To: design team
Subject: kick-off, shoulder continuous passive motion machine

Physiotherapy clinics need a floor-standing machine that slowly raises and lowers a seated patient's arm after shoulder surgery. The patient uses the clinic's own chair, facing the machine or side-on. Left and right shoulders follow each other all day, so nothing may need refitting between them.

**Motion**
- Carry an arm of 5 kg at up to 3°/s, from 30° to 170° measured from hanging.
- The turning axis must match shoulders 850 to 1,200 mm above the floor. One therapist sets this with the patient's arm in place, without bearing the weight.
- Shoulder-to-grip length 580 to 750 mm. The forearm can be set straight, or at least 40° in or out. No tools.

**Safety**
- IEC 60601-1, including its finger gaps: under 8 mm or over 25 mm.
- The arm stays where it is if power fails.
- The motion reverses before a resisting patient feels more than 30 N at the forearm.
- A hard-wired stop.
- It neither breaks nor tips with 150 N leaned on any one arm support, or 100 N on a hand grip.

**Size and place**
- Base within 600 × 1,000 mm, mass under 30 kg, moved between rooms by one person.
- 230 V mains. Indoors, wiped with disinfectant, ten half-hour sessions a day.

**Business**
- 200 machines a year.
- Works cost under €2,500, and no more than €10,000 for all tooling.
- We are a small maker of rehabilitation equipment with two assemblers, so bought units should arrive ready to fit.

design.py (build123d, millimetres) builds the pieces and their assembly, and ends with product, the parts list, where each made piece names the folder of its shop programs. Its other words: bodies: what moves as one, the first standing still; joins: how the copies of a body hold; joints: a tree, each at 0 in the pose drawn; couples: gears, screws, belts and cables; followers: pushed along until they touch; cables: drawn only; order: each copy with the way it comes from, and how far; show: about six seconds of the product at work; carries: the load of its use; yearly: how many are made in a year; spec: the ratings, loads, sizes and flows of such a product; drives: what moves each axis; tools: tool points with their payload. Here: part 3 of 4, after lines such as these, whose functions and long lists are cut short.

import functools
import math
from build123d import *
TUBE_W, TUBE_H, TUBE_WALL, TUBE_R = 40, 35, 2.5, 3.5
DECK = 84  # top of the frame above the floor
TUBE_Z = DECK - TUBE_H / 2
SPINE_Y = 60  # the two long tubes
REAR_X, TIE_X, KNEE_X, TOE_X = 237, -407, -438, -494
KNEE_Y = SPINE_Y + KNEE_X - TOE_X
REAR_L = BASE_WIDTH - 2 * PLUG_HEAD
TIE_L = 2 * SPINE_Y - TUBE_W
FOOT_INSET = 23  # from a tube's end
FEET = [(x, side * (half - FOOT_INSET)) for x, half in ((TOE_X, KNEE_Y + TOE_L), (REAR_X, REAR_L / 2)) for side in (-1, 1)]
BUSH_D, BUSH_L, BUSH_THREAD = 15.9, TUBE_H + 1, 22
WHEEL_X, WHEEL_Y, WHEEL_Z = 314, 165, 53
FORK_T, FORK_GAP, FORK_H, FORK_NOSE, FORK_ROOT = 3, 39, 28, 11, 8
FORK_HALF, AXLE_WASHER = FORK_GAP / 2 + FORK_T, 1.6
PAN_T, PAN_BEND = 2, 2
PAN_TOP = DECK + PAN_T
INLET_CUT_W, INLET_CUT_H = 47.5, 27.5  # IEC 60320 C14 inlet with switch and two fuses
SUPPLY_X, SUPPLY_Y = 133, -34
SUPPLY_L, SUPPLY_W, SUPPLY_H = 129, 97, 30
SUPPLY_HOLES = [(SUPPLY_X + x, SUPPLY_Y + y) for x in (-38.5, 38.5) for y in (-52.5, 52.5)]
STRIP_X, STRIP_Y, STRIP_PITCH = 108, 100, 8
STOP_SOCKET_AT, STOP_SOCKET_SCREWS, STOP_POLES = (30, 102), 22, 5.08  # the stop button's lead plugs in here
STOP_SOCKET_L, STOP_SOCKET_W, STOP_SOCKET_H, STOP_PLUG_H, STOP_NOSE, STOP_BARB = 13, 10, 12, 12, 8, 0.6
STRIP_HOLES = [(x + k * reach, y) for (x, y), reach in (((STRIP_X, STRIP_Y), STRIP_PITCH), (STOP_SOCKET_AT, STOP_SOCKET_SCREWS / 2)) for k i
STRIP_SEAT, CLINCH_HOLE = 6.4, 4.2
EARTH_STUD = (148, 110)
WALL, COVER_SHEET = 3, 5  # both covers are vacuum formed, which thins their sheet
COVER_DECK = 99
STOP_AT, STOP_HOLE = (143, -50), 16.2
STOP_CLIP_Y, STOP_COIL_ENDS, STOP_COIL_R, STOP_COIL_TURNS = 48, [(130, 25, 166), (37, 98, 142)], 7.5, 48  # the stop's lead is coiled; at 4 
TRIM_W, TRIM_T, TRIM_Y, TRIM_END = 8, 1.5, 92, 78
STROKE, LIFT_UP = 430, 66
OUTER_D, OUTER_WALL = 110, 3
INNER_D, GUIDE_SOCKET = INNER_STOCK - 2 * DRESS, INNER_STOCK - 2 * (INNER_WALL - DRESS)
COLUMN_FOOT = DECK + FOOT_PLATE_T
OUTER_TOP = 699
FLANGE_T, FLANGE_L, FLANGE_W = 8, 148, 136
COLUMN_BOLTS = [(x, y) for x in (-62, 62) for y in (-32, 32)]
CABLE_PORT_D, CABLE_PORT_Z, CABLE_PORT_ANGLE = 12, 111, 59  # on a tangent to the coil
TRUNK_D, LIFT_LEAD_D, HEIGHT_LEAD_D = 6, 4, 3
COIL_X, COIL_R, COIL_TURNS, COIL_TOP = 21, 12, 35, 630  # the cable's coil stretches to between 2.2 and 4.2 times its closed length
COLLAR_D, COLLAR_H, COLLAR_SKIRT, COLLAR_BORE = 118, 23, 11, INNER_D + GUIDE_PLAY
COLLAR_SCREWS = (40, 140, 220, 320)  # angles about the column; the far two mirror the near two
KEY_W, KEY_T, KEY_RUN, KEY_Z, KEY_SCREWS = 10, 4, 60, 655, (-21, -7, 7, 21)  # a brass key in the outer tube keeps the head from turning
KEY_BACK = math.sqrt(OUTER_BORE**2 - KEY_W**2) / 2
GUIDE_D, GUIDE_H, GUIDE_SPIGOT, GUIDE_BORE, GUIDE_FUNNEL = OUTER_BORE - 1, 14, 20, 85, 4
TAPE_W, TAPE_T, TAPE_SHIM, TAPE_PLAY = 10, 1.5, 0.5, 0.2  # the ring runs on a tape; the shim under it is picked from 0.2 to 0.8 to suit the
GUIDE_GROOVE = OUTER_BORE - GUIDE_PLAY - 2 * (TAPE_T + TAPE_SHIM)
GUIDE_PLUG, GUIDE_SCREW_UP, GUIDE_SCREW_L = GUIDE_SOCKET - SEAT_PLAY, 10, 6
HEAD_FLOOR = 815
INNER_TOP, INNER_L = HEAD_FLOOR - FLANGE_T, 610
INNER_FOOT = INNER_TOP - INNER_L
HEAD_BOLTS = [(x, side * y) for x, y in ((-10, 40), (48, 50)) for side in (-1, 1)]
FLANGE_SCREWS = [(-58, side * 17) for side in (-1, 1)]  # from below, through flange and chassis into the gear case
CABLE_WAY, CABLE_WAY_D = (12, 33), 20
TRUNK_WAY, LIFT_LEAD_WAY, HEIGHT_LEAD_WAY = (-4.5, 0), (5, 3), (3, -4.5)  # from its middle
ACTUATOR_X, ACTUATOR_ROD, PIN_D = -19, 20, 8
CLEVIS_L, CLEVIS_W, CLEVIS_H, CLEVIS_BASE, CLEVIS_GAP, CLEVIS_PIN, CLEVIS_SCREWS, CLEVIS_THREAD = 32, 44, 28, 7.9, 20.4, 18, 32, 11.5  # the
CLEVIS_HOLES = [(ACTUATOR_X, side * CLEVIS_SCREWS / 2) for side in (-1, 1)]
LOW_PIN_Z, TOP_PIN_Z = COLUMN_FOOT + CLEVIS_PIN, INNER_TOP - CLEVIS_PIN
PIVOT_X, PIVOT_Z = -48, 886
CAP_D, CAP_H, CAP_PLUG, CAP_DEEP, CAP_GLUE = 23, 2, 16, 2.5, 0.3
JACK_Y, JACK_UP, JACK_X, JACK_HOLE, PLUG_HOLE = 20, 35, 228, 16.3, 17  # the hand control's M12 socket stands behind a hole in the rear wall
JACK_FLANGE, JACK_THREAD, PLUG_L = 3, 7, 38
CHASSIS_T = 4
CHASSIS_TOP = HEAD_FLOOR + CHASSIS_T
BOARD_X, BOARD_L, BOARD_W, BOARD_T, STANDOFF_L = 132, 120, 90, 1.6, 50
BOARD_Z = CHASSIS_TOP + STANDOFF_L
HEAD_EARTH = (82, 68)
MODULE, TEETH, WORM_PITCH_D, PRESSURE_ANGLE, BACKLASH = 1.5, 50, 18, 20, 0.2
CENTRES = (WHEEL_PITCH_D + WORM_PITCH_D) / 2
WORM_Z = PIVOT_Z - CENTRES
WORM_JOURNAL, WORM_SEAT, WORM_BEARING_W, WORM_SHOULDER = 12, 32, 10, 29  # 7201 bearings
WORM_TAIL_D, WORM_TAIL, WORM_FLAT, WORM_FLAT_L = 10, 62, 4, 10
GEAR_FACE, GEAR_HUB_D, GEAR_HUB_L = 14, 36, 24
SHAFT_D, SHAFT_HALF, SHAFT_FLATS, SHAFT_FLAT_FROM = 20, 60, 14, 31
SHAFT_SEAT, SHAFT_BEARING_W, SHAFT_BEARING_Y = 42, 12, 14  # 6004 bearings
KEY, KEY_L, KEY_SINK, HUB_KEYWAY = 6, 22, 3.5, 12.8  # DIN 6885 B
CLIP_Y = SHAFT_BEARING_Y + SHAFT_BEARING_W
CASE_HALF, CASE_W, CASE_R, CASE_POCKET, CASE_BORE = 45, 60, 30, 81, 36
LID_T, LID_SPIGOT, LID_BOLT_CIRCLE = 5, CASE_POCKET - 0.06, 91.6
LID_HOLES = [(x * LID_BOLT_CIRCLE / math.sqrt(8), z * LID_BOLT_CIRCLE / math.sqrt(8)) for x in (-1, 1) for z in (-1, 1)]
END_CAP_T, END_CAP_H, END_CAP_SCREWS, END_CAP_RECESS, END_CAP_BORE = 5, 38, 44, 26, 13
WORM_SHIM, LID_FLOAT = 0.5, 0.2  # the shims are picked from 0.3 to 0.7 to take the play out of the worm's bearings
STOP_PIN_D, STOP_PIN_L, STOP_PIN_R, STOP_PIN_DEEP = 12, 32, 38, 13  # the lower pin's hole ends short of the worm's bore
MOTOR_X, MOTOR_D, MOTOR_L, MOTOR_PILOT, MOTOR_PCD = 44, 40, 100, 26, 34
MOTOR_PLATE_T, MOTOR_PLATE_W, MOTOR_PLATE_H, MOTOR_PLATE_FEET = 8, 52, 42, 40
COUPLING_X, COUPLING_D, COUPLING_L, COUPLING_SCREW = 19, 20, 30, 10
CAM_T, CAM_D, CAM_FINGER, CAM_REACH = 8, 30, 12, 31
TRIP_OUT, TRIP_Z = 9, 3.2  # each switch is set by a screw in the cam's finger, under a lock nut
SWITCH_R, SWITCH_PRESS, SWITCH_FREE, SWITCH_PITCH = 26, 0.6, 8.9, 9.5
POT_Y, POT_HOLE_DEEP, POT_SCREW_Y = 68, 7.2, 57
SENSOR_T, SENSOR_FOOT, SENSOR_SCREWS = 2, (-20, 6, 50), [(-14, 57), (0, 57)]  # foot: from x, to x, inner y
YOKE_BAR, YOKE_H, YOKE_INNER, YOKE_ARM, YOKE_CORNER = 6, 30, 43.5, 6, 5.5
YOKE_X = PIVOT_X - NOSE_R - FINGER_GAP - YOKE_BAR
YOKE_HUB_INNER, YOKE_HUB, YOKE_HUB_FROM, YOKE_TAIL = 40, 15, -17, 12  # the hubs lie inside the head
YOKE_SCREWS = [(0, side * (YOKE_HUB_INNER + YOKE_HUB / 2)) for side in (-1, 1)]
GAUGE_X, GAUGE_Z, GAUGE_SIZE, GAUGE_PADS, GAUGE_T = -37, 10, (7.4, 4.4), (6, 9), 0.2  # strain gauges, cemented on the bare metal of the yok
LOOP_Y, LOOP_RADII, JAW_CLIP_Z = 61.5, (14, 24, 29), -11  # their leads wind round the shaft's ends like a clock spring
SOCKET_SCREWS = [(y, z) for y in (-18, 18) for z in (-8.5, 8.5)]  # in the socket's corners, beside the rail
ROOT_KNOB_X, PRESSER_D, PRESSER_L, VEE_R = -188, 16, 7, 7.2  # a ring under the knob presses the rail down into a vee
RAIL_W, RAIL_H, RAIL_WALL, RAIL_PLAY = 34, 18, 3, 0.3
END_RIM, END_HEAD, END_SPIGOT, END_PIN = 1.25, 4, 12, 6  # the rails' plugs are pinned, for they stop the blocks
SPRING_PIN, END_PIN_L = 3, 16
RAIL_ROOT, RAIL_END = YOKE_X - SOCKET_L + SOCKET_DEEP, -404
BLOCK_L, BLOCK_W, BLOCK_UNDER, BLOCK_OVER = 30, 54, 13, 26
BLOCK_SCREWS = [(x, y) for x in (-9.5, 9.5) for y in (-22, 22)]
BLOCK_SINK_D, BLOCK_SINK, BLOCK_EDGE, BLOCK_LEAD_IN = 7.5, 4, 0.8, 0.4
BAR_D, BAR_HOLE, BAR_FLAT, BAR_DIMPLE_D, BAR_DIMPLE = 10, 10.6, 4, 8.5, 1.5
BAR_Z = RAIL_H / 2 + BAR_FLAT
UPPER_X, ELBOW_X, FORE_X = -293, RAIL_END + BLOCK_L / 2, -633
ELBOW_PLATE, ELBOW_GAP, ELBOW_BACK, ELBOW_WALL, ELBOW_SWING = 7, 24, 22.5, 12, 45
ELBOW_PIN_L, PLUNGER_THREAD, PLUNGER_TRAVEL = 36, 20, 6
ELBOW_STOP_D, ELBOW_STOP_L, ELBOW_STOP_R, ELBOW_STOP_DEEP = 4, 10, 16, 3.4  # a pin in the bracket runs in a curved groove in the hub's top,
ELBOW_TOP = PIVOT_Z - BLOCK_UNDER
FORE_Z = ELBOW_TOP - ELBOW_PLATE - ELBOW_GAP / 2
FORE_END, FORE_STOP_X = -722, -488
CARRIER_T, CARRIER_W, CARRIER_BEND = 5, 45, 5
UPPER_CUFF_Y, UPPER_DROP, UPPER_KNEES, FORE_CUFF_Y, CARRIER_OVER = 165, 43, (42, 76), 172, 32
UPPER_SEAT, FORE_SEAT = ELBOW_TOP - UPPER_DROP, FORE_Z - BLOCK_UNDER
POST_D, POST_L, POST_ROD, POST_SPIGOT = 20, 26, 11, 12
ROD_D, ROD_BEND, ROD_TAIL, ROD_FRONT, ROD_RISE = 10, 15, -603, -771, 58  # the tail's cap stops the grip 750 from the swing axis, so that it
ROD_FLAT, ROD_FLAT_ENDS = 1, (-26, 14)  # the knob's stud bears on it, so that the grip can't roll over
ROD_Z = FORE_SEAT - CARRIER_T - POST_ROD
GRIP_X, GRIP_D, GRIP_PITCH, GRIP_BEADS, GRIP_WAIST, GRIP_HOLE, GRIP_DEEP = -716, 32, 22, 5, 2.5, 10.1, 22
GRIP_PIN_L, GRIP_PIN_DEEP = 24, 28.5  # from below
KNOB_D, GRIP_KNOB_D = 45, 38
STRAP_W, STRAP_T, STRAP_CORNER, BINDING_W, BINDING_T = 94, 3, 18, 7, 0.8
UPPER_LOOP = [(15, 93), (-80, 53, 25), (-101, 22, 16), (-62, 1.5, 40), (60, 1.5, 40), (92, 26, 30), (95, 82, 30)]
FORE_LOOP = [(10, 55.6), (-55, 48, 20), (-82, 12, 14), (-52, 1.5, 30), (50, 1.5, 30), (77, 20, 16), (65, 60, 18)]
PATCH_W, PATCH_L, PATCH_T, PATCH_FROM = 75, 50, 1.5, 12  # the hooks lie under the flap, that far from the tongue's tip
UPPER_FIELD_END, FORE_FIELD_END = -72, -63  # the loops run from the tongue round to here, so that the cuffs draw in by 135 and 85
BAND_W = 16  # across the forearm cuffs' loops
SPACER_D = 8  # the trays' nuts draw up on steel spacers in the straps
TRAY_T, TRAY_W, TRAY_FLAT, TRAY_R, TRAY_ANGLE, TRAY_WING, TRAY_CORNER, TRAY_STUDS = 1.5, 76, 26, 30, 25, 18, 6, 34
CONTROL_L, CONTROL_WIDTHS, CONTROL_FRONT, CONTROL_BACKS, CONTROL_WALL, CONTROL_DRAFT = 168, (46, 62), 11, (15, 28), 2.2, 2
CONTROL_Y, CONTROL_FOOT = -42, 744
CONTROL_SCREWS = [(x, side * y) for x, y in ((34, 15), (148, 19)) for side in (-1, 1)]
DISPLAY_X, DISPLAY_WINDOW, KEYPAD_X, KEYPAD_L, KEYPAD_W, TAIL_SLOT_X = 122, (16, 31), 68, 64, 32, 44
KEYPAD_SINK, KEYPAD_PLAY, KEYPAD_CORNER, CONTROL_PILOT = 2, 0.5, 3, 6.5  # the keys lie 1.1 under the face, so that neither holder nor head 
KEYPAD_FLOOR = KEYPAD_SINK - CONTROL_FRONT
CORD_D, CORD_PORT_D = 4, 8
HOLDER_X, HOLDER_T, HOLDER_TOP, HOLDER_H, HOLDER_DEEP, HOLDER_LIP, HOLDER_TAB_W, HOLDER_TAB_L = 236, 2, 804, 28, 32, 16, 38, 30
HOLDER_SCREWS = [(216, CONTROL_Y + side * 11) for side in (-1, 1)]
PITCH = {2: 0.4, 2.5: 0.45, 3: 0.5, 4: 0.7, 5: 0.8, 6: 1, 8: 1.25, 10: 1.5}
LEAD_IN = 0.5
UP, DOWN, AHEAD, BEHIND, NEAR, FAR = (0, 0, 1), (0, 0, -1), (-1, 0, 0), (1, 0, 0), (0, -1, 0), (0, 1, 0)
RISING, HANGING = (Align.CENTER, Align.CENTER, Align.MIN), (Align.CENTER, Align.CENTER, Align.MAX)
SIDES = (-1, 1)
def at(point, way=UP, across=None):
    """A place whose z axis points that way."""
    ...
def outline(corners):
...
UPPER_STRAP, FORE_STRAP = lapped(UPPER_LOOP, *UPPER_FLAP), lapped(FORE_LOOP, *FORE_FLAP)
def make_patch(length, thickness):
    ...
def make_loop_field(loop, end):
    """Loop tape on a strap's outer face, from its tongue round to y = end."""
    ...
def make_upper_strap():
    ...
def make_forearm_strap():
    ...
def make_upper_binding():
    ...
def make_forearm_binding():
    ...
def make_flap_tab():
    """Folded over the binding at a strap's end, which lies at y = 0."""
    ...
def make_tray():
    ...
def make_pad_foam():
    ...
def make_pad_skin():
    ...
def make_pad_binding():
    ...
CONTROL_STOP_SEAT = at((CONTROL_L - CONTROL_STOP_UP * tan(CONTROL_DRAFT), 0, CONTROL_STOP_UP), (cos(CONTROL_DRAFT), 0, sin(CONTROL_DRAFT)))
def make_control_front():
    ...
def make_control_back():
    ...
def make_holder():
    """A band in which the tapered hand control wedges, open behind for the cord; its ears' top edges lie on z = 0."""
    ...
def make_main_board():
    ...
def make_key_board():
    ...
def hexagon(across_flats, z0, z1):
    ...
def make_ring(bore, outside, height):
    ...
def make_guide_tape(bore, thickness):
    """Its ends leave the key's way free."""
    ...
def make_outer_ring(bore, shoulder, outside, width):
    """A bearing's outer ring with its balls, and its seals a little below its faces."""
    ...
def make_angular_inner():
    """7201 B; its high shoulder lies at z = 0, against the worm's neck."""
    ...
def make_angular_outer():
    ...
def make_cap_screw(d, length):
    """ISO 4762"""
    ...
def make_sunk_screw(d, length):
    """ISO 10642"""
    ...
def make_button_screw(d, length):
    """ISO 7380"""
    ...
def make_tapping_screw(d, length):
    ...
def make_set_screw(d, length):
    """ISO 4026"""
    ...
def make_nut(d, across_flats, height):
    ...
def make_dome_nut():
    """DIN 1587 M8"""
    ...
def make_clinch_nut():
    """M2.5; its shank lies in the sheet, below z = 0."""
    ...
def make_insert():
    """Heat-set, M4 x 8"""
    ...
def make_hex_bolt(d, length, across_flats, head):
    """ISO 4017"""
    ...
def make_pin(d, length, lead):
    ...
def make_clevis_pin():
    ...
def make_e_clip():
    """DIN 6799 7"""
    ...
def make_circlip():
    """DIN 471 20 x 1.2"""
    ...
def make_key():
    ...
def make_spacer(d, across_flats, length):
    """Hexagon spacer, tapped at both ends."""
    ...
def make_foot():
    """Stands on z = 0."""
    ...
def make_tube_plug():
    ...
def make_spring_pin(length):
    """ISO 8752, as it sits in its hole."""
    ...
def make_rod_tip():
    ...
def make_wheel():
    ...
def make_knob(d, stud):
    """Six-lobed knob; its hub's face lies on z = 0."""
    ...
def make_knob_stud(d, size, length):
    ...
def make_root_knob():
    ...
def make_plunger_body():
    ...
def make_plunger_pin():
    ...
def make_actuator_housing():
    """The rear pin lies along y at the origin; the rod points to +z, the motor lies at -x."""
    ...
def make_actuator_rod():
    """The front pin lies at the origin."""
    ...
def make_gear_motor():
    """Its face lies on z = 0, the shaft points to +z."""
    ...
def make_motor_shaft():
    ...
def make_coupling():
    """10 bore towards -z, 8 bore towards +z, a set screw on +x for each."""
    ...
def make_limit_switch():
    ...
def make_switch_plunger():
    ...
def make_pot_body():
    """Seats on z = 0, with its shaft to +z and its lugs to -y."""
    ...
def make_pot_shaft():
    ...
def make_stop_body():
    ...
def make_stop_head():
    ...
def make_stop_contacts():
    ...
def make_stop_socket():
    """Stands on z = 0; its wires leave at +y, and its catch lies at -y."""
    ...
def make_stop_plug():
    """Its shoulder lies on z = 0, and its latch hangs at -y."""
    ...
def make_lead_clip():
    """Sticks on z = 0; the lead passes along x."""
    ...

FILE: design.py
def make_foil(length, width):
    """A strain gauge, or the solder pads between two, with its coat."""
    with BuildPart() as foil:
        Box(length, width, GAUGE_T, align=RISING)
    return foil.part


INLET_PLUG_Y, INLET_SWITCH_Y = -13.5, 14


def make_inlet():
    """Its flange's back lies on z = 0; the cord plugs in from +z."""
    with BuildPart() as inlet:
        with BuildSketch():
            RectangleRounded(31, 51.5, 2)
        extrude(amount=3)
        with BuildSketch():
            RectangleRounded(INLET_CUT_H - 0.4, INLET_CUT_W - 0.4, 2.3)
        extrude(amount=-24)
        with Locations((0, INLET_PLUG_Y, 3)):
            Box(24.6, 16.6, 16.5, align=HANGING, mode=Mode.SUBTRACT)
        with Locations((0, 0.3, 3)):
            Box(24, 8, 0.6, align=HANGING, mode=Mode.SUBTRACT)  # drawer with a fuse for each pole
        with Locations((0, INLET_SWITCH_Y, 3)):
            Box(19, 13, 3, align=RISING)  # rocker
        with Locations((-7, INLET_PLUG_Y - 2, -24), (7, INLET_PLUG_Y - 2, -24), (0, INLET_PLUG_Y + 2, -24), *[(x, INLET_SWITCH_Y + y, -24) for x in (-4, 4) for y in (-3.5, 3.5)]):
            Box(0.8, 4.8, 8, align=HANGING)
        with BuildSketch(Plane.XZ):
            for side in SIDES:  # snaps behind the panel
                add(outline([(side * (INLET_CUT_H / 2 - 0.5), -PAN_T - 0.1), (side * (INLET_CUT_H / 2 + 0.7), -PAN_T - 0.1), (side * (INLET_CUT_H / 2 - 0.5), -PAN_T - 7)]))
        extrude(amount=4, both=True)
    return inlet.part


def make_cord_connector():
    """IEC 60320 C13, its shoulder on z = 0."""
    with BuildPart() as connector:
        Box(24.66, 16.66, 16.5, align=HANGING)
        with BuildSketch():
            RectangleRounded(27, 19, 3)
        extrude(amount=26)
        with Locations((0, 0, 26)):
            Cone(7.5, 5, 20, align=RISING)
    return connector.part


def make_supply():
    """Stands on z = 0 with its terminals at +x."""
    edge = SUPPLY_L / 2 - 17
    with BuildPart() as supply:
        with Locations((-8.5, 0)):
            Box(SUPPLY_L - 17, SUPPLY_W, SUPPLY_H, align=RISING)
        Box(SUPPLY_L, SUPPLY_W, 3, align=RISING)
        with Locations((edge + 7.5, 0)):
            Box(15, 68, 17, align=RISING)
            with GridLocations(0, 9.5, 1, 8):
                Box(15, 1.5, 25, align=RISING)
        with Locations((-8.5, 0, SUPPLY_H)):
            with GridLocations(12, 12, 8, 7):
                Hole(3, 1)
        with GridLocations(105, 77, 2, 2):
            Cylinder(1.5, 2.8, align=RISING, mode=Mode.SUBTRACT)
    return supply.part


STRIP_SCREWS = [((k - 1.5) * STRIP_PITCH, side * 4.2) for k in range(4) for side in SIDES]
STRIP_AXIS = 3.4  # of the brass tubes, above the foot


def make_strip_housing():
    with BuildPart() as housing:
        Box(29, 5.1, 2.5, align=RISING)
        with GridLocations(STRIP_PITCH, 0, 4, 1):
            Box(STRIP_PITCH - 1, 16.5, STRIP_SEAT, align=RISING)
        with Locations(*STRIP_SCREWS):
            Cylinder(3.05, 13, align=RISING)
        with GridLocations(STRIP_PITCH, 0, 3, 1):
            Hole(1.35)
        with GridLocations(STRIP_PITCH, 0, 4, 1):
            with Locations(at((0, 0, STRIP_AXIS), NEAR)):
                Hole(2.23)
        for z, r in ((STRIP_AXIS, 1.75), (STRIP_AXIS + 2.2, 2.25)):
            with Locations(*[(x, y, z) for x, y in STRIP_SCREWS]):
                Cylinder(r, 13, align=RISING, mode=Mode.SUBTRACT)
    return housing.part


def make_strip_tubes():
    with BuildPart() as tubes:
        with GridLocations(STRIP_PITCH, 0, 4, 1):
            with Locations(at((0, 0, STRIP_AXIS), NEAR)):
                Cylinder(2.2, 12.5)
                Cylinder(1.4, 13, mode=Mode.SUBTRACT)
        with Locations(*[(x, y, STRIP_AXIS) for x, y in STRIP_SCREWS]):
            Cylinder(1.28, 13, align=RISING, mode=Mode.SUBTRACT)
    return tubes.part


def make_strip_clamps():
    with BuildPart() as screws:
        with Locations(*[(x, y, 11.5) for x, y in STRIP_SCREWS]):
            Cylinder(1.25, 6.7, align=HANGING)
            Cylinder(2, 1.75, align=HANGING)
            Box(5, 0.8, 1.8, mode=Mode.SUBTRACT)
    return screws.part


def make_ring_terminal():
    """M4; the wire leaves along +x."""
    with BuildPart() as terminal:
        Cylinder(4, 0.8, align=RISING)
        Box(8, 4, 0.8, align=(Align.MIN, Align.CENTER, Align.MIN))
        with Locations(at((7, 0, 1.9), BEHIND)):
            Cylinder(1.9, 10, align=RISING)
        Hole(2.15)
    return terminal.part


def make_cord_bush():
    """Strain relief; the panel's outside lies on z = 0."""
    with BuildPart() as bush:
        Cone(6, 3.5, 10, align=RISING)
        Cylinder(CORD_PORT_D / 2, WALL, align=HANGING)
        with Locations((0, 0, -WALL - 0.1)):
            Cone(CORD_PORT_D / 2 - 0.5, CORD_PORT_D / 2 + 0.6, 4, align=HANGING)
            Cylinder(CORD_PORT_D / 2, 0.1, align=RISING)
        Hole(CORD_D / 2)
    return bush.part


def make_control_socket():
    """IEC 61076-2-101 M12, A-coded; its flange's back lies on z = 0."""
    with BuildPart() as socket:
        add(hexagon(18, 0, JACK_FLANGE))
        Cylinder(8, 12, align=HANGING)
        with Locations((0, 0, JACK_FLANGE)):
            Hole(6, JACK_THREAD + 1)
    return socket.part


def make_control_plug():
    """Its knurled ring's face lies on z = 0."""
    with BuildPart() as plug:
        Cylinder(7.3, 16, align=RISING)
        chamfer(plug.edges().filter_by(GeomType.CIRCLE), LEAD_IN)
        Cylinder(6, JACK_THREAD, align=HANGING)
        with Locations((0, 0, 16)):
            Cone(6.5, 3.5, PLUG_L - 16, align=RISING)
    return plug.part


def make_cable_bush(hole, length, cables):
    """Grips its cables. Its rim lies on z = 0, and the coil's pull draws it onto the wall."""
    with BuildPart() as bush:
        Cylinder(hole / 2 + 1.5, 5, align=RISING)
        Cylinder(hole / 2 + 0.04, length, align=HANGING)
        for place, d in cables:
            with Locations(place):
                Hole(d / 2)
    return bush.part


def make_display():
    with BuildPart() as display:
        Box(33.5, 35.5, 4, align=RISING)
    return display.part


def make_keypad():
    with BuildPart() as keypad:
        with BuildSketch():
            RectangleRounded(KEYPAD_L, KEYPAD_W, KEYPAD_CORNER)
        extrude(amount=-0.6)
        with GridLocations(15, 15, 4, 2):
            Cylinder(5, 0.9, align=HANGING)
    return keypad.part


# ---- Places
PIVOT = Pos(PIVOT_X, 0, PIVOT_Z)
SHAFT_PLACE = at((PIVOT_X, 0, PIVOT_Z), FAR, DOWN)
WORM_PLACE = at((PIVOT_X, 0, WORM_Z), BEHIND, UP)
MOTOR_PLACE = at((MOTOR_X, 0, WORM_Z), AHEAD, UP)
POT_PLACE = at((PIVOT_X, POT_Y, PIVOT_Z), NEAR)
STOP_PLACE = Pos(*STOP_AT, DECK + COVER_DECK)
STOP_SOCKET_PLACE = Pos(*STOP_SOCKET_AT, PAN_TOP)
INLET_PLACE = Pos(0, 0, DECK) * INLET_SEAT
GAUGE_SEATS = [PIVOT * at((GAUGE_X, side * (YOKE_INNER + YOKE_ARM), 0), (0, side, 0)) for side in SIDES]
JAW_CLIPS = [PIVOT * at((0, side * (YOKE_HUB_INNER + YOKE_HUB), JAW_CLIP_Z), (0, side, 0)) for side in SIDES]
FLOOR_CLIPS = [Pos(PIVOT_X, side * LOOP_Y, CHASSIS_TOP) for side in SIDES]
STOP_CLIP = STOP_PLACE * at((0, STOP_CLIP_Y, -WALL), DOWN, FAR)
CONTROL_PLACE = at((HOLDER_X + HOLDER_T + CONTROL_FRONT + 1, CONTROL_Y, CONTROL_FOOT), BEHIND, UP)
HAND_STOP_PLACE = CONTROL_PLACE * CONTROL_STOP_SEAT
STOP_PLACES = (STOP_PLACE, HAND_STOP_PLACE)
JACK_PLACE = at((JACK_X, JACK_Y, HEAD_FLOOR + JACK_UP), BEHIND)
PLUNGER_PLACE = at((ELBOW_X + ELBOW_BACK + PLUNGER_THREAD, 0, FORE_Z), BEHIND)

BLOCKS = [(UPPER_X, 0, PIVOT_Z), (ELBOW_X, 0, PIVOT_Z), (FORE_X, 0, FORE_Z)]
SLIDE_STUD, ROOT_STUD, GRIP_STUD = 16, 32, 14
SLIDE_KNOBS = [(x, y, z + BAR_Z + BAR_D / 2 - BAR_DIMPLE + SLIDE_STUD) for x, y, z in BLOCKS]
GRIP_KNOBS = [(FORE_X, side * FORE_CUFF_Y, ROD_Z - ROD_D / 2 + ROD_FLAT - GRIP_STUD) for side in SIDES]
CUFFS = [Pos(x, side * y, z) * Rot(0, 0, 90 - 90 * side) for x, y, z in ((UPPER_X, UPPER_CUFF_Y, UPPER_SEAT), (FORE_X, FORE_CUFF_Y, FORE_SEAT)) for side in SIDES]
TRAYS = [cuff * Pos(0, 0, STRAP_T) for cuff in CUFFS]
PATCHES = [cuff * face_seat(*loop[:2], PATCH_FROM + PATCH_L / 2, PATCH_T) for cuff, loop in zip(CUFFS, (UPPER_LOOP, UPPER_LOOP, FORE_LOOP, FORE_LOOP))]
BANDS = [cuff * face_seat(*FORE_LOOP[1:3], 17, PATCH_T) for cuff in CUFFS[2:]]
FLAP_TABS = [cuff * face_seat(*FORE_STRAP[:-3:-1], 0, -STRAP_T / 2) for cuff in CUFFS[2:]]
EARTH_TAGS = [Pos(*EARTH_STUD, PAN_TOP) * Rot(0, 0, -90), Pos(*EARTH_STUD, PAN_TOP + 0.8) * Rot(0, 0, -125), Pos(*HEAD_EARTH, CHASSIS_TOP)]
FLIP = {1: Rot(0, 0, 0), -1: Rot(180, 0, 0)}

if __name__ == "__main__":
    long_tube, knee_tube, toe_tube, foot_bush, wheel_cheek = make_long_tube(), make_knee_tube(), make_toe_tube(), make_foot_bush(), make_wheel_cheek()
    foot, tube_plug, wheel, axle_bolt, trim, clevis, clevis_pin, e_clip = make_foot(), make_tube_plug(), make_wheel(), make_hex_bolt(8, 55, 13, 5.3), make_trim(), make_clevis(), make_clevis_pin(), make_e_clip()
    worm_cap, circlip, limit_switch, switch_plunger, pivot_cap, ring_terminal = make_worm_cap(), make_circlip(), make_limit_switch(), make_switch_plunger(), make_pivot_cap(), make_ring_terminal()
    block, pressure_bar, rail_plug, rod_post, grip_rod, grip, rod_tip = make_block(), make_pressure_bar(), make_rail_plug(), make_rod_post(), make_grip_rod(), make_grip(), make_rod_tip()
    upper_strap, forearm_strap, upper_binding, forearm_binding = make_upper_strap(), make_forearm_strap(), make_upper_binding(), make_forearm_binding()
    tray, pad_foam, pad_skin, pad_binding = make_tray(), make_pad_foam(), make_pad_skin(), make_pad_binding()
    dome_nut, lead_clip, strain_gauge, gauge_terminal, flap_tab = make_dome_nut(), make_lead_clip(), make_foil(*GAUGE_SIZE), make_foil(*GAUGE_PADS), make_flap_tab()
    cover_lug, shell_lug, upper_field, forearm_field = make_cover_lug(), make_shell_lug(), make_loop_field(UPPER_LOOP, UPPER_FIELD_END), make_loop_field(FORE_LOOP, FORE_FIELD_END)
    assembly = Compound(children=[
        *[Pos(KNEE_X, side * SPINE_Y, TUBE_Z) * FLIP[side] * long_tube for side in SIDES],  # Long tube
        *[Pos(KNEE_X, side * SPINE_Y, TUBE_Z) * Rot(0, 0, side * 135) * FLIP[side] * knee_tube for side in SIDES],  # Knee tube
        *[Pos(TOE_X, side * KNEE_Y, TUBE_Z) * Rot(0, 0, side * 90) * FLIP[side] * toe_tube for side in SIDES],  # Toe tube
        Pos(TIE_X, -TIE_L / 2, TUBE_Z) * Rot(0, 0, 90) * make_tie_tube(),  # Tie tube-1
        Pos(REAR_X, -REAR_L / 2, TUBE_Z) * Rot(0, 0, 90) * make_rear_tube(),  # Rear tube-1
        *[Pos(x, y, DECK - TUBE_H) * foot_bush for x, y in FEET],  # Foot bush
        *[at((REAR_X + TUBE_W / 2, side * WHEEL_Y + k * (FORK_GAP + FORK_T) / 2 + FORK_T / 2, TUBE_Z), NEAR) * wheel_cheek for side in SIDES for k in SIDES],  # Wheel cheek
        Pos(0, 0, DECK) * make_foot_plate(),  # Foot plate-1
        Pos(0, 0, DECK) * make_floor_pan(),  # Floor pan-1
        *[Pos(x, y, 0) * foot for x, y in FEET],  # Foot
        *[at((x, y, DECK - TUBE_H), DOWN) * make_nut(10, 16, 5) for x, y in FEET],  # Foot nut
        *[at((x, y + math.copysign(FOOT_INSET, y), TUBE_Z), FAR if y > 0 else NEAR) * tube_plug for x, y in FEET],  # Tube plug
        *[at((WHEEL_X, side * WHEEL_Y, WHEEL_Z), FAR) * wheel for side in SIDES],  # Wheel
        *[at((WHEEL_X, side * WHEEL_Y - FORK_GAP / 2, WHEEL_Z), FAR) * make_ring(8.2, 12, FORK_GAP) for side in SIDES],  # Wheel sleeve
        *[at((WHEEL_X, side * (WHEEL_Y - FORK_HALF), WHEEL_Z), (0, -side, 0)) * axle_bolt for side in SIDES],  # Axle bolt
        *[at((WHEEL_X, side * (WHEEL_Y + FORK_HALF), WHEEL_Z), (0, side, 0)) * make_ring(8.4, 16, AXLE_WASHER) for side in SIDES],  # Axle washer
        *[at((WHEEL_X, side * (WHEEL_Y + FORK_HALF + AXLE_WASHER), WHEEL_Z), (0, side, 0)) * dome_nut for side in SIDES],  # Axle nut
        Pos(SUPPLY_X, SUPPLY_Y, PAN_TOP) * Rot(0, 0, 90) * make_supply(),  # Power supply-1
        *[at((x, y, DECK), DOWN) * make_button_screw(3, 4) for x, y in SUPPLY_HOLES],  # Supply screw
        Pos(STRIP_X, STRIP_Y, PAN_TOP) * make_strip_housing(),  # Terminal strip-1
        Pos(STRIP_X, STRIP_Y, PAN_TOP) * make_strip_tubes(),  # Terminal tubes-1
        Pos(STRIP_X, STRIP_Y, PAN_TOP) * make_strip_clamps(),  # Terminal screws-1
        STOP_SOCKET_PLACE * make_stop_socket(),  # Stop socket-1
        STOP_SOCKET_PLACE * Pos(0, 0, STOP_SOCKET_H) * make_stop_plug(),  # Stop plug-1
        *[at((x, y, DECK), DOWN) * make_clinch_nut() for x, y in STRIP_HOLES],  # Strip nut
        *[Pos(x, y, PAN_TOP + STRIP_SEAT) * make_cap_screw(2.5, 10) for x, y in STRIP_HOLES],  # Strip screw
        Pos(*EARTH_STUD, DECK) * make_pin(4, 12, 0.1),  # Earth stud-1
        *[place * ring_terminal for place in EARTH_TAGS],  # Earth tag
        *[Pos(p) * make_ring(4.1, 7.6, 0.9) for p in ((*EARTH_STUD, PAN_TOP + 1.6), (*HEAD_EARTH, CHASSIS_TOP + 0.8))],  # Earth washer
        Pos(*EARTH_STUD, PAN_TOP + 2.5) * make_nut(4, 7, 3.2),  # Earth nut-1
        INLET_PLACE * make_inlet(),  # Mains inlet-1
        INLET_PLACE * Pos(0, INLET_PLUG_Y, 3) * make_cord_connector(),  # Mains connector-1
        Pos(0, 0, DECK) * make_base_cover(),  # Base cover-1
        *[Pos(0, side * TRIM_Y, DECK) * trim for side in SIDES],  # Trim
        *[Pos(0, 0, DECK) * seat * cover_lug for seat in COVER_LUGS],  # Cover lug
        *[at((x, y, DECK), DOWN) * make_tapping_screw(3.5, 13) for x, y in COVER_SCREWS],  # Cover screw
        *[place * make_stop_body() for place in STOP_PLACES],  # Stop body
        *[place * make_stop_head() for place in STOP_PLACES],  # Stop button
        *[place * Pos(0, 0, -wall - 4) * make_ring(16, 20, 4) for place, wall in zip(STOP_PLACES, (WALL, CONTROL_WALL))],  # Stop nut
        *[place * make_stop_contacts() for place in STOP_PLACES],  # Stop contacts
        Pos(0, 0, COLUMN_FOOT) * make_outer_tube(),  # Outer tube-1
        radial(CABLE_PORT_ANGLE, OUTER_D / 2, CABLE_PORT_Z) * make_cable_bush(CABLE_PORT_D, OUTER_WALL, [((0, 0), TRUNK_D)]),  # Port bush-1
        radial(0, KEY_BACK, KEY_Z) * make_column_key(),  # Column key-1
        *[radial(0, OUTER_D / 2, KEY_Z + z) * make_sunk_screw(3, 6) for z in KEY_SCREWS],  # Key screw
        Pos(COIL_X, 0, COLUMN_FOOT) * make_cable_rod(),  # Cable rod-1
        at((COIL_X, 0, DECK), DOWN) * make_cap_screw(6, 20),  # Rod screw-1
        Pos(0, 0, COLUMN_FOOT) * make_foot_flange(),  # Foot flange-1
        *[Pos(x, y, COLUMN_FOOT + FLANGE_T) * make_cap_screw(8, 16) for x, y in COLUMN_BOLTS],  # Column bolt
        Pos(0, 0, OUTER_TOP - COLLAR_SKIRT) * make_collar(),  # Collar-1
        *[radial(angle, COLLAR_D / 2, OUTER_TOP - COLLAR_SKIRT / 2) * make_sunk_screw(3, 8) for angle in COLLAR_SCREWS],  # Collar screw
        *[place * clevis for place in (Pos(ACTUATOR_X, 0, COLUMN_FOOT), at((ACTUATOR_X, 0, INNER_TOP), DOWN))],  # Clevis
        *[at((x, y, DECK), DOWN) * make_cap_screw(5, 16) for x, y in CLEVIS_HOLES],  # Lower clevis screw
        *[Pos(x, y, HEAD_FLOOR) * make_sunk_screw(5, 16) for x, y in CLEVIS_HOLES],  # Upper clevis screw
        *[at((ACTUATOR_X, -CLEVIS_W / 2, z), NEAR) * clevis_pin for z in (LOW_PIN_Z, TOP_PIN_Z)],  # Clevis pin
        *[at((ACTUATOR_X, CLEVIS_W / 2 + 0.12, z), FAR) * e_clip for z in (LOW_PIN_Z, TOP_PIN_Z)],  # Pin clip
        Pos(ACTUATOR_X, 0, TOP_PIN_Z) * Rot(0, 180, 0) * make_actuator_housing(),  # Lift actuator-1
        Pos(ACTUATOR_X, 0, LOW_PIN_Z) * Rot(0, 180, 0) * make_actuator_rod(),  # Lift rod-1
        Pos(0, 0, INNER_FOOT) * make_inner_tube(),  # Inner tube-1
        Pos(0, 0, INNER_TOP) * make_top_flange(),  # Top flange-1
        Pos(0, 0, INNER_FOOT) * make_guide_ring(),  # Guide ring-1
        Pos(0, 0, INNER_FOOT - GUIDE_H / 2) * make_guide_tape(GUIDE_GROOVE, TAPE_SHIM),  # Guide shim-1
        Pos(0, 0, INNER_FOOT - GUIDE_H / 2) * make_guide_tape(GUIDE_GROOVE + 2 * TAPE_SHIM, TAPE_T),  # Guide tape-1
        *[radial(angle, INNER_D / 2, INNER_FOOT + GUIDE_SCREW_UP) * make_set_screw(5, GUIDE_SCREW_L) for angle in (90, 270)],  # Guide screw
        Pos(0, 0, HEAD_FLOOR) * make_chassis(),  # Chassis-1
        *[Pos(x, y, CHASSIS_TOP) * make_cap_screw(5, 12) for x, y in HEAD_BOLTS],  # Head bolt
        Pos(*CABLE_WAY, CHASSIS_TOP) * make_cable_bush(CABLE_WAY_D, CHASSIS_T + FLANGE_T, [(TRUNK_WAY, TRUNK_D), (LIFT_LEAD_WAY, LIFT_LEAD_D), (HEIGHT_LEAD_WAY, HEIGHT_LEAD_D)]),  # Chassis bush-1
        PIVOT * make_gear_case(),  # Gear case-1
        *[at((x, y, HEAD_FLOOR), DOWN) * make_sunk_screw(5, 12) for x, y in CASE_BOLTS],  # Case screw
        *[at((x, y, INNER_TOP), DOWN) * make_sunk_screw(5, 20) for x, y in FLANGE_SCREWS],  # Flange screw
        at((PIVOT_X, CASE_W / 2, PIVOT_Z), NEAR) * make_gear_lid(),  # Gear lid-1
        *[at((PIVOT_X + x, CASE_W / 2 + LID_T, PIVOT_Z + z), FAR) * make_sunk_screw(4, 12) for x, z in LID_HOLES],  # Lid screw
        *[at((PIVOT_X, side * SHAFT_BEARING_Y, PIVOT_Z), (0, side, 0)) * make_outer_ring(27.2, 34.8, SHAFT_SEAT, SHAFT_BEARING_W) for side in SIDES],  # Shaft bearing outer
        *[at((PIVOT_X, side * SHAFT_BEARING_Y, PIVOT_Z), (0, side, 0)) * make_ring(SHAFT_D, 27, SHAFT_BEARING_W) for side in SIDES],  # Shaft bearing inner
        SHAFT_PLACE * make_output_shaft(),  # Output shaft-1
        SHAFT_PLACE * at((SHAFT_D / 2 - KEY_SINK, 0, 0), BEHIND, UP) * make_key(),  # Key-1
        SHAFT_PLACE * make_worm_wheel(),  # Worm wheel-1
        *[at((PIVOT_X, side * GEAR_HUB_L / 2, PIVOT_Z), (0, side, 0)) * make_ring(20.1, 28, SHAFT_BEARING_Y - GEAR_HUB_L / 2) for side in SIDES],  # Wheel shim
        *[at((PIVOT_X, side * CLIP_Y, PIVOT_Z), (0, side, 0)) * circlip for side in SIDES],  # Circlip
        WORM_PLACE * make_worm(),  # Worm-1
        *[at((PIVOT_X + side * WORM_SHOULDER, 0, WORM_Z), (side, 0, 0)) * make_angular_outer() for side in SIDES],  # Worm bearing outer
        *[at((PIVOT_X + side * WORM_SHOULDER, 0, WORM_Z), (side, 0, 0)) * make_angular_inner() for side in SIDES],  # Worm bearing inner
        *[at((PIVOT_X + side * (WORM_SHOULDER + WORM_BEARING_W), 0, WORM_Z), (side, 0, 0)) * make_ring(22, 31.8, WORM_SHIM) for side in SIDES],  # Worm shim
        *[at((PIVOT_X + side * CASE_HALF, 0, WORM_Z), (-side, 0, 0)) * worm_cap for side in SIDES],  # Worm cap
        *[at((PIVOT_X + side * (CASE_HALF + END_CAP_T), k * END_CAP_SCREWS / 2, WORM_Z), (side, 0, 0)) * make_cap_screw(5, 12) for side in SIDES for k in SIDES],  # Cap screw
        *[at((PIVOT_X + x, STOP_PIN_DEEP - CASE_W / 2, PIVOT_Z + z), NEAR) * make_pin(STOP_PIN_D, STOP_PIN_L, 1.2) for x, z in STOP_PINS],  # Stop pin
        at((PIVOT_X, -SHAFT_FLAT_FROM, PIVOT_Z), NEAR) * make_cam(),  # Cam-1
        Pos(PIVOT_X, -SHAFT_FLAT_FROM - CAM_T / 2, PIVOT_Z + SHAFT_FLATS / 2 + 8) * make_set_screw(4, 8),  # Cam screw-1
        *[PIVOT * at((SWITCH_R, -SHAFT_FLAT_FROM - TRIP_Z, side * TRIP_OUT), (0, 0, side)) * make_hex_bolt(3, 8, 5.5, 2) for side in SIDES],  # Trip screw
        *[PIVOT * at((SWITCH_R, -SHAFT_FLAT_FROM - TRIP_Z, side * CAM_FINGER / 2), (0, 0, side)) * make_nut(3, 5.5, 1.5) for side in SIDES],  # Trip nut
        *[PIVOT * seat * limit_switch for seat in SWITCH_SEATS],  # Limit switch
        *[PIVOT * seat * switch_plunger for seat in SWITCH_SEATS],  # Limit plunger
        *[PIVOT * at(p + Vector(0, -6.4, 0), NEAR) * make_cap_screw(2, 10) for p in SWITCH_HOLES],  # Switch screw
        at((MOTOR_X, 0, WORM_Z), BEHIND) * make_motor_plate(),  # Motor plate-1
        *[at((x, y, HEAD_FLOOR), DOWN) * make_sunk_screw(4, 12) for x, y in MOTOR_FEET],  # Plate screw
        MOTOR_PLACE * make_gear_motor(),  # Swing motor-1
        MOTOR_PLACE * make_motor_shaft(),  # Motor shaft-1
        *[MOTOR_PLACE * Pos(x, y, MOTOR_PLATE_T) * make_cap_screw(4, 14) for x, y in MOTOR_HOLES],  # Motor screw
        at((COUPLING_X, 0, WORM_Z), BEHIND, UP) * make_coupling(),  # Coupling-1
        *[Pos(COUPLING_X + side * COUPLING_SCREW, 0, WORM_Z + flat + 6) * make_set_screw(4, 6) for side, flat in ((-1, WORM_FLAT), (1, 3))],  # Coupling screw
        Pos(0, 0, CHASSIS_TOP) * make_sensor_bracket(),  # Sensor bracket-1
        *[Pos(x, y, CHASSIS_TOP + SENSOR_T) * make_button_screw(4, 6) for x, y in SENSOR_SCREWS],  # Bracket screw
        POT_PLACE * make_pot_body(),  # Potentiometer-1
        POT_PLACE * make_pot_shaft(),  # Potentiometer shaft-1
        POT_PLACE * Pos(0, 0, SENSOR_T) * make_nut(7, 10, 2.5),  # Potentiometer nut-1
        Pos(PIVOT_X, POT_SCREW_Y, PIVOT_Z + 1.5 + 5) * make_set_screw(3, 5),  # Sensor screw-1
        *[Pos(x, y, CHASSIS_TOP) * make_spacer(3, 5.5, STANDOFF_L) for x, y in STANDOFFS],  # Standoff
        *[at((x, y, HEAD_FLOOR), DOWN) * make_button_screw(3, 10) for x, y in STANDOFFS],  # Standoff screw
        Pos(BOARD_X, 0, BOARD_Z) * make_main_board(),  # Main board-1
        *[Pos(x, y, BOARD_Z + BOARD_T) * make_button_screw(3, 6) for x, y in STANDOFFS],  # Board screw
        Pos(*HEAD_EARTH, CHASSIS_TOP + 1.7) * make_button_screw(4, 6),  # Earth screw-1
        Pos(0, 0, HEAD_FLOOR) * make_head_shell(),  # Head shell-1
        *[Pos(0, 0, HEAD_FLOOR) * seat * shell_lug for seat in SHELL_LUGS],  # Shell lug
        *[at((x, y, CHASSIS_TOP), DOWN) * make_insert() for x, y in SHELL_SCREWS],  # Shell insert
        *[at((x, y, HEAD_FLOOR), DOWN) * make_button_screw(4, 10) for x, y in SHELL_SCREWS],  # Shell screw
        *[Pos(0, 0, HEAD_FLOOR) * cheek_seat(side) * Pos(0, 0, CAP_GLUE) * pivot_cap for side in SIDES],  # Pivot cap
        JACK_PLACE * make_control_socket(),  # Control socket-1
        JACK_PLACE * Pos(0, 0, -CHASSIS_T - 3) * make_nut(16, 19, 3),  # Socket nut-1
        JACK_PLACE * Pos(0, 0, JACK_FLANGE) * make_control_plug(),  # Control plug-1
        CONTROL_PLACE * at((0, 0, 0), AHEAD) * make_cord_bush(),  # Cord bush-1
        Pos(HOLDER_X, CONTROL_Y, HOLDER_TOP) * make_holder(),  # Holder-1
        *[at((x, y, HEAD_FLOOR - HOLDER_T), DOWN) * make_button_screw(4, 6) for x, y in HOLDER_SCREWS],  # Holder screw
        CONTROL_PLACE * make_control_front(),  # Control front-1
        CONTROL_PLACE * make_control_back(),  # Control back-1
        CONTROL_PLACE * make_key_board(),  # Key board-1
        CONTROL_PLACE * Pos(DISPLAY_X, 0, CONTROL_WALL - CONTROL_FRONT) * make_display(),  # Display-1
        CONTROL_PLACE * Pos(KEYPAD_X, 0, KEYPAD_FLOOR) * make_keypad(),  # Keypad-1
        *[CONTROL_PLACE * Pos(x, y, BOARD_T + 2) * make_tapping_screw(2.9, 9.5) for x, y in CONTROL_SCREWS],  # Control screw
        PIVOT * make_yoke(),  # Yoke-1
        *[PIVOT * Pos(x, y, YOKE_H / 2) * make_cap_screw(5, 30) for x, y in YOKE_SCREWS],  # Yoke screw
        *[seat * Pos(0, k * GAUGE_Z, 0) * strain_gauge for seat in GAUGE_SEATS for k in SIDES],  # Strain gauge
        *[seat * gauge_terminal for seat in GAUGE_SEATS],  # Gauge terminal
        *[place * lead_clip for place in (*JAW_CLIPS, *FLOOR_CLIPS, STOP_CLIP)],  # Lead clip
        Pos(YOKE_X, 0, PIVOT_Z) * make_rail_socket(),  # Rail socket-1
        *[at((YOKE_X + YOKE_BAR, y, PIVOT_Z + z), BEHIND) * make_sunk_screw(5, 16) for y, z in SOCKET_SCREWS],  # Socket screw
        Pos(ROOT_KNOB_X, 0, PIVOT_Z) * make_upper_rail(),  # Upper rail-1
        Pos(ROOT_KNOB_X, 0, PIVOT_Z + RAIL_H / 2) * make_ring(6.4, PRESSER_D, PRESSER_L),  # Pressure ring-1
        Pos(ROOT_KNOB_X, 0, PIVOT_Z + RAIL_H / 2 + PRESSER_L) * make_root_knob(),  # Root knob-1
        *[Pos(p) * block for p in BLOCKS],  # Block
        *[Pos(p) * Pos(0, 0, BAR_Z) * pressure_bar for p in BLOCKS],  # Pressure bar
        *[Pos(p) * Pos(x, y, BLOCK_OVER - BLOCK_SINK) * make_cap_screw(4, 40) for p in BLOCKS for x, y in BLOCK_SCREWS],  # Block screw
        *[Pos(p) * make_knob(KNOB_D, 8) for p in SLIDE_KNOBS],  # Slide knob
        *[Pos(p) * make_knob_stud(KNOB_D, 8, SLIDE_STUD) for p in SLIDE_KNOBS],  # Slide stud
        Pos(UPPER_X, 0, ELBOW_TOP) * make_upper_carrier(),  # Upper carrier-1
        Pos(ELBOW_X, 0, FORE_Z) * make_elbow_bracket(),  # Elbow bracket-1
        Pos(ELBOW_X, 0, FORE_Z) * make_elbow_hub(),  # Elbow hub-1
        at((ELBOW_X, 0, ELBOW_TOP), DOWN) * make_pin(8, ELBOW_PIN_L, 0.8),  # Elbow pin-1
        at((ELBOW_X + ELBOW_STOP_R, 0, ELBOW_TOP), DOWN) * make_pin(ELBOW_STOP_D, ELBOW_STOP_L, LEAD_IN),  # Elbow stop-1
        PLUNGER_PLACE * make_plunger_body(),  # Index body-1
        PLUNGER_PLACE * Pos(0, 0, ELBOW_WALL - PLUNGER_THREAD) * make_nut(12, 18, 6),  # Index nut-1
        PLUNGER_PLACE * make_plunger_pin(),  # Index plunger-1

        Pos(ELBOW_X, 0, FORE_Z) * make_lower_rail(),  # Lower rail-1
        at((FORE_STOP_X, 0, FORE_Z - RAIL_H / 2), DOWN) * make_cap_screw(3, 6),  # Rail stop-1
        *[at(p, AHEAD) * rail_plug for p in ((RAIL_END, 0, PIVOT_Z), (FORE_END, 0, FORE_Z))],  # Rail plug
        *[Pos(x + END_PIN, 0, z + END_PIN_L / 2) * Rot(0, 0, 90) * make_spring_pin(END_PIN_L) for x, z in ((RAIL_END, PIVOT_Z), (FORE_END, FORE_Z))],  # Plug pin
        Pos(FORE_X, 0, FORE_SEAT) * make_forearm_carrier(),  # Forearm carrier-1
        *[Pos(FORE_X, side * FORE_CUFF_Y, FORE_SEAT - CARRIER_T) * rod_post for side in SIDES],  # Rod post
        *[Pos(FORE_X, side * FORE_CUFF_Y, ROD_Z) * grip_rod for side in SIDES],  # Grip rod
        *[at((GRIP_X, side * FORE_CUFF_Y, ROD_Z + ROD_RISE), FAR) * grip for side in SIDES],  # Grip
        *[Pos(GRIP_X, side * FORE_CUFF_Y, ROD_Z + ROD_RISE + GRIP_PIN_L / 2) * Rot(0, 0, 90) * make_spring_pin(GRIP_PIN_L) for side in SIDES],  # Grip pin
        *[at((ROD_TAIL, side * FORE_CUFF_Y, ROD_Z), BEHIND) * rod_tip for side in SIDES],  # Rod tip
        *[at(p, DOWN) * make_knob(GRIP_KNOB_D, 6) for p in GRIP_KNOBS],  # Grip knob
        *[at(p, DOWN) * make_knob_stud(GRIP_KNOB_D, 6, GRIP_STUD) for p in GRIP_KNOBS],  # Grip stud
        *[place * upper_strap for place in CUFFS[:2]],  # Upper strap
        *[place * upper_binding for place in CUFFS[:2]],  # Upper binding
        *[place * forearm_strap for place in CUFFS[2:]],  # Forearm strap
        *[place * forearm_binding for place in CUFFS[2:]],  # Forearm binding
        *[place * make_patch(PATCH_L, PATCH_T) for place in PATCHES],  # Hook tape
        *[place * upper_field for place in CUFFS[:2]],  # Loop tape
        *[place * forearm_field for place in CUFFS[2:]],  # Short loop tape
        *[place * make_patch(BAND_W, BINDING_T) for place in BANDS],  # Cuff band
        *[place * flap_tab for place in FLAP_TABS],  # Flap tab
        *[place * Pos(0, k * TRAY_STUDS / 2, 0) * make_ring(5.3, SPACER_D, STRAP_T) for place in CUFFS for k in SIDES],  # Tray spacer
        *[place * tray for place in TRAYS],  # Tray
        *[place * at((0, k * TRAY_STUDS / 2, TRAY_T), DOWN) * make_pin(5, 16, 0.1) for place in TRAYS for k in SIDES],  # Tray stud
        *[place * at((0, k * TRAY_STUDS / 2, -CARRIER_T), DOWN) * make_nut(5, 8, 6.2) for place in CUFFS for k in SIDES],  # Tray nut
        *[place * pad_foam for place in TRAYS],  # Pad foam
        *[place * pad_skin for place in TRAYS],  # Pad skin
        *[place * pad_binding for place in TRAYS],  # Pad binding
    ])


# ---- Product
STEEL, ALUMINIUM, EXTRUSION, STAINLESS, ACETAL = "mild steel S235", "aluminium 6061-T6", "aluminium 6063-T6", "stainless steel 304", "acetal (POM)"
WHITE, CASING, BLUE, DEEP_BLUE, BLACK = "#dfe1ea paint", "#dadce8 plastic", "#27338c plastic", "#1f2a66 anodised aluminium", "black plastic"
LEATHER = "#f1efe8 plastic"
ACTUATOR = f"electric linear actuator 24 V, 1500 N, 10 mm/s, 2.5 A, stroke {STROKE}, self-locking, with end switches and 10k position potentiometer"
GEAR_MOTOR = "brushless motor 24 V 22 W, 3000 rpm, with Hall sensors and planetary gearbox 100:1, 40 mm, 4 N m"
WORM_SET = f"module {MODULE}, 20 degrees, right hand, centres {CENTRES}"
JACK = "M12 panel socket, A-coded, 8 poles, 2 A, with lock nut M16 x 1.5"
STOP_BUTTON = "latching mushroom stop switch 16 mm, head 30, yellow collar, twist release, 2 NC, 24 V 3 A"
STOP_CONNECTOR = "latching connector, keyed, 2 poles, pitch 5.08, 5 A"
MICROSWITCH = "limit microswitch 20 x 10 x 6.4 with pin plunger, gold contacts, 30 V 0.1 A"
POTENTIOMETER = "conductive plastic potentiometer 16 mm, 10k linear, D shaft 15, M7"
TERMINAL_STRIP = "terminal strip, 4 poles, 2.5 mm2, 450 V, 24 A"
INDEX_PLUNGER = "index plunger M12x1.5, pin 6, travel 6, no rest position"
WORM_BEARING = "angular contact ball bearing 7201 B 2RS, 12 x 32 x 10"
KNOB_SLACK, BAR_LIFT = 180, round((BAR_HOLE - BAR_D) / 2, 2)  # half a turn frees a slide
SLIDE_KNOB_OUT = 360 * (BLOCK_OVER - BAR_Z - BAR_D / 2 + BAR_DIMPLE) / PITCH[8]  # degrees, until the stud leaves its thread
GRIP_KNOB_OUT = 360 * (POST_L - POST_ROD - ROD_D / 2 + ROD_FLAT) / PITCH[6]


def made(material, finish):
    return {"material": material, "finish": finish}


def bought(name, material, finish, grams, *threads, **more):
    return {"bought": name, "material": material, "finish": finish, "grams": grams, **({"threads": list(threads)} if threads else {}), **more}


def thread(male, d, start, end, pitch=None):
    """A thread between two points, or between two heights on the z axis."""
    ends = [list(p) if isinstance(p, tuple) else [0, 0, p] for p in (start, end)]
    return {"male": male, "d": d, "pitch": pitch or PITCH[d], "from": ends[0], "to": ends[1]}


def star_knob(name, d, size, length, grams):
    sold_as = f"star knob {d}, with stud M{size} x {length}"
    return {f"{name} knob": bought(sold_as, "PA6-GF30", BLACK, grams), f"{name} stud": bought(sold_as, "steel", "zinc steel", round(0.006 * size**2 * (length + 0.26 * d)), thread(True, size, -length, 0))}


def each(name, *numbers):
    return [f"{name}-{n}" for n in numbers]


def every(name, count):
    return each(name, *range(1, count + 1))


def one(*names):
    return [f"{name}-1" for name in names]


def put(copies, way=None, travel=40, **more):
    return {"put": [copies] if isinstance(copies, str) else copies, **({"from": list(way), "travel": travel} if way else {}), **more}


def group(name, steps, way=None, travel=40, **more):
    """Steps done on the bench, and the step that puts the result in."""
    return [{"group": name, "steps": steps}, put(f"@{name}", way, travel, **more)]


def both_sides(name, travel=40):
    return [put(f"{name}-1", NEAR, travel), put(f"{name}-2", FAR, travel)]


def facing(place):
    return tuple(round(v, 6) for v in place.z_axis.direction)


def spot(place, *point):
    return [round(v, 2) for v in (place * Pos(*point)).position]


HAND_STOP_OUT, HAND_STOP_IN = facing(HAND_STOP_PLACE), facing(HAND_STOP_PLACE * at((0, 0, 0), DOWN))


MADE = {
    **dict.fromkeys(("Long tube", "Knee tube", "Toe tube", "Tie tube", "Rear tube", "Wheel cheek", "Foot plate", "Floor pan", "Upper carrier", "Forearm carrier", "Holder", "Rod post"), made(STEEL, WHITE)),
    **dict.fromkeys(("Foot flange", "Elbow bracket"), made(ALUMINIUM, WHITE)),
    **dict.fromkeys(("Chassis", "Sensor bracket"), made(STEEL, "zinc steel")),
    **dict.fromkeys(("Clevis", "Gear case", "Gear lid", "Worm cap", "Motor plate", "Elbow hub", "Cable rod"), made(ALUMINIUM, "aluminium")),
    **dict.fromkeys(("Rail socket", "Block"), made(ALUMINIUM, DEEP_BLUE)),
    **dict.fromkeys(("Upper rail", "Lower rail"), made(EXTRUSION, "aluminium")),
    **dict.fromkeys(("Collar", "Guide ring", "Rail plug"), made(ACETAL, BLACK)),
    **dict.fromkeys(("Pressure bar", "Grip"), made(ACETAL, "white plastic")),
    **dict.fromkeys(("Base cover", "Head shell"), made("ABS V0", CASING)),
    **dict.fromkeys(("Cover lug", "Shell lug"), made("ABS", CASING)),
    **dict.fromkeys(("Trim", "Pivot cap"), made("ABS", BLUE)),
    **dict.fromkeys(("Control front", "Control back"), made("PA12", "#27338c paint")),
    **dict.fromkeys(("Grip rod", "Tray"), made(STAINLESS, "stainless steel")),
    **dict.fromkeys(("Upper strap", "Forearm strap", "Pad skin"), made("leather", LEATHER)),  # wipe-clean synthetic leather without chlorine
    **dict.fromkeys(("Main board", "Key board"), made("FR4", "green plastic")),
    "Foot bush": {**made(STEEL, WHITE), "threads": [thread(False, 10, 0, BUSH_THREAD)]},
    "Cam": {**made(ALUMINIUM, "aluminium"), "threads": [thread(False, 3, (SWITCH_R, -CAM_FINGER / 2, TRIP_Z), (SWITCH_R, CAM_FINGER / 2, TRIP_Z)), thread(False, 4, (0, SHAFT_D / 2, CAM_T / 2), (0, CAM_D / 2, CAM_T / 2))]},
    "Column key": made("brass C360", "brass"),
    "Yoke": made("aluminium 7075-T6", WHITE),
    "Outer tube": made(EXTRUSION, WHITE),
    "Inner tube": made(EXTRUSION, "#6d6e73 anodised aluminium"),
    "Top flange": made(ALUMINIUM, "#6d6e73 anodised aluminium"),
    "Output shaft": made("steel C45", "steel"),
    "Pad foam": made("foam", "white foam"),
}
# The set screws, the axles' nuts, and the screws of column, gear box, motor, yoke and blocks, go in with medium thread locker
STANDARD = {
    "Foot nut": "ISO4035 M10", "Axle bolt": "ISO4017 M8x55", "Axle washer": "ISO7089 M8", "Axle nut": "DIN1587 M8", "Supply screw": "ISO7380 M3x4", "Strip screw": "ISO4762 M2.5x10", "Strip nut": "CLINCH M2.5",
    "Earth stud": "STUD M4x12", "Earth nut": "ISO4032 M4", "Earth screw": "ISO7380 M4x6", "Cover screw": "TAPPING 3.5x13", "Column bolt": "ISO4762 M8x16",
    "Collar screw": "ISO10642 M3x8", "Key screw": "ISO10642 M3x6", "Rod screw": "ISO4762 M6x20", "Lower clevis screw": "ISO4762 M5x16", "Upper clevis screw": "ISO10642 M5x16", "Pin clip": "DIN6799 7", "Guide screw": "ISO4026 M5x6",
    "Head bolt": "ISO4762 M5x12", "Case screw": "ISO10642 M5x12", "Flange screw": "ISO10642 M5x20", "Lid screw": "ISO10642 M4x12", "Shaft bearing outer": "BEARING 6004", "Shaft bearing inner": "BEARING 6004",
    "Cap screw": "ISO4762 M5x12", "Stop pin": "ISO2338 12x32", "Cam screw": "ISO4026 M4x8", "Trip screw": "ISO4017 M3x8", "Trip nut": "ISO4035 M3", "Switch screw": "ISO4762 M2x10", "Plate screw": "ISO10642 M4x12",
    "Motor screw": "ISO4762 M4x14", "Coupling screw": "ISO4026 M4x6", "Bracket screw": "ISO7380 M4x6", "Sensor screw": "ISO4026 M3x5", "Standoff screw": "ISO7380 M3x10",
    "Board screw": "ISO7380 M3x6", "Shell insert": "INSERT M4x8", "Shell screw": "ISO7380 M4x10", "Holder screw": "ISO7380 M4x6", "Control screw": "TAPPING 2.9x9.5",
    "Yoke screw": "ISO4762 M5x30", "Socket screw": "ISO10642 M5x16", "Block screw": "ISO4762 M4x40", "Elbow pin": "ISO2338 8x36", "Elbow stop": "ISO2338 4x10", "Rail stop": "ISO4762 M3x6",
    "Index nut": "ISO4035 M12x1.5", "Tray nut": "ISO7040 M5",
}
UNITS = {
    "Foot": bought("levelling foot 48, M10 x 43, steel with rubber sole", "steel", "chrome", 95, thread(True, 10, 23, 66)),
    "Tube plug": bought("ribbed plug for tube 40 x 35 x 2.5", "LDPE", BLACK, 7),
    "Wheel": bought("wheel 75 x 32, plain bore 12, rubber tread", "PA6", "black rubber", 125),
    "Wheel sleeve": bought("axle sleeve 12 x 8.2 x 39", "steel", "zinc steel", 18),
    "Power supply": bought("enclosed medical power supply 100-240 V to 24 V 108 W, 4.5 A, 129 x 97 x 30", "aluminium", "aluminium", 340, *[thread(False, 3, (x, y, 0), (x, y, 2.8)) for x in (-52.5, 52.5) for y in (-38.5, 38.5)]),
    "Terminal strip": bought(TERMINAL_STRIP, "PA6", "white plastic", 3.5),
    "Terminal tubes": bought(TERMINAL_STRIP, "brass", "brass", 3.8, *[thread(False, 2.5, (x, y, 4.8), (x, y, 5.4)) for x, y in STRIP_SCREWS]),
    "Terminal screws": bought(TERMINAL_STRIP, "steel", "zinc steel", 1.5, *[thread(True, 2.5, (x, y, 4.8), (x, y, 9.75)) for x, y in STRIP_SCREWS]),
    "Earth tag": bought("insulated ring terminal M4, 1.5 mm2", "copper", "tin", 0.8),
    "Earth washer": bought("spring lock washer M4, DIN 127 B, 4.1 x 7.6 x 0.9", "spring steel", "zinc steel", 0.2),
    "Mains inlet": bought("IEC appliance inlet with two-pole switch and twin fuse, C14, 10 A, snap-in, 2 mm, prewired, a fuse T 2 A in each pole", "PA6", BLACK, 28),
    "Mains connector": bought("IEC C13 connector of the mains cord, 10 A", "PVC", BLACK, 22),
    "Stop body": bought(STOP_BUTTON, "PA6", "yellow plastic", 5, thread(True, 16, -9.5, -0.5, 1)),
    "Stop button": bought(STOP_BUTTON, "PA6", "#c0281e plastic", 6),
    "Stop nut": bought(STOP_BUTTON, "PA6", "grey plastic", 1.5, thread(False, 16, 0, 4, 1)),
    "Stop contacts": bought(STOP_BUTTON, "PA6", "grey plastic", 5),
    "Stop socket": bought(f"{STOP_CONNECTOR}: socket with screw flanges", "PA6", "green plastic", 2.8),
    "Stop plug": bought(f"{STOP_CONNECTOR}: cable plug with cord grip", "PA6", "green plastic", 2.8),
    "Lead clip": bought("self-adhesive cable clip 10 x 7, for cable 2.5", "PA6", "white plastic", 0.15),
    "Strain gauge": bought("foil strain gauge 1000 ohm, grid 3, carrier 7.4 x 4.4, compensated for aluminium, with leads", "PET", "#b5762a plastic", 0.01),
    "Gauge terminal": bought("bondable solder terminal for strain gauges, 3 pads, 6 x 9", "FR4", "#b5762a plastic", 0.02),
    "Guide tape": bought("guide tape 10 x 1.5, bronze-filled PTFE, cut to 309", "PTFE", "#6b5a45 plastic", 14, flexible=True),
    "Guide shim": bought("shim tape 10 x 0.5, polyester, cut to 303", "PET", "white plastic", 2.1, flexible=True),
    "Clevis pin": bought("clevis pin 8 x 47.5, grooved for a 7 clip", "steel", "zinc steel", 21),
    "Lift actuator": bought(ACTUATOR, "aluminium", "aluminium", 1150),
    "Lift rod": bought(ACTUATOR, STAINLESS, "chrome", 700),
    "Key": bought("parallel key DIN6885 B 6 x 6 x 22, steel C45", "steel C45", "steel", 6),
    "Worm": bought(f"worm shaft, 1 start, {WORM_SET}, case-hardened 58 HRC, flanks and journals ground", "case-hardening steel 16MnCr5", "steel", 125),
    "Worm wheel": bought(f"throated worm wheel, {TEETH} teeth, {WORM_SET}, spun-cast CuSn12, bore 20 H7 with keyway", "phosphor bronze", "bronze", 582),
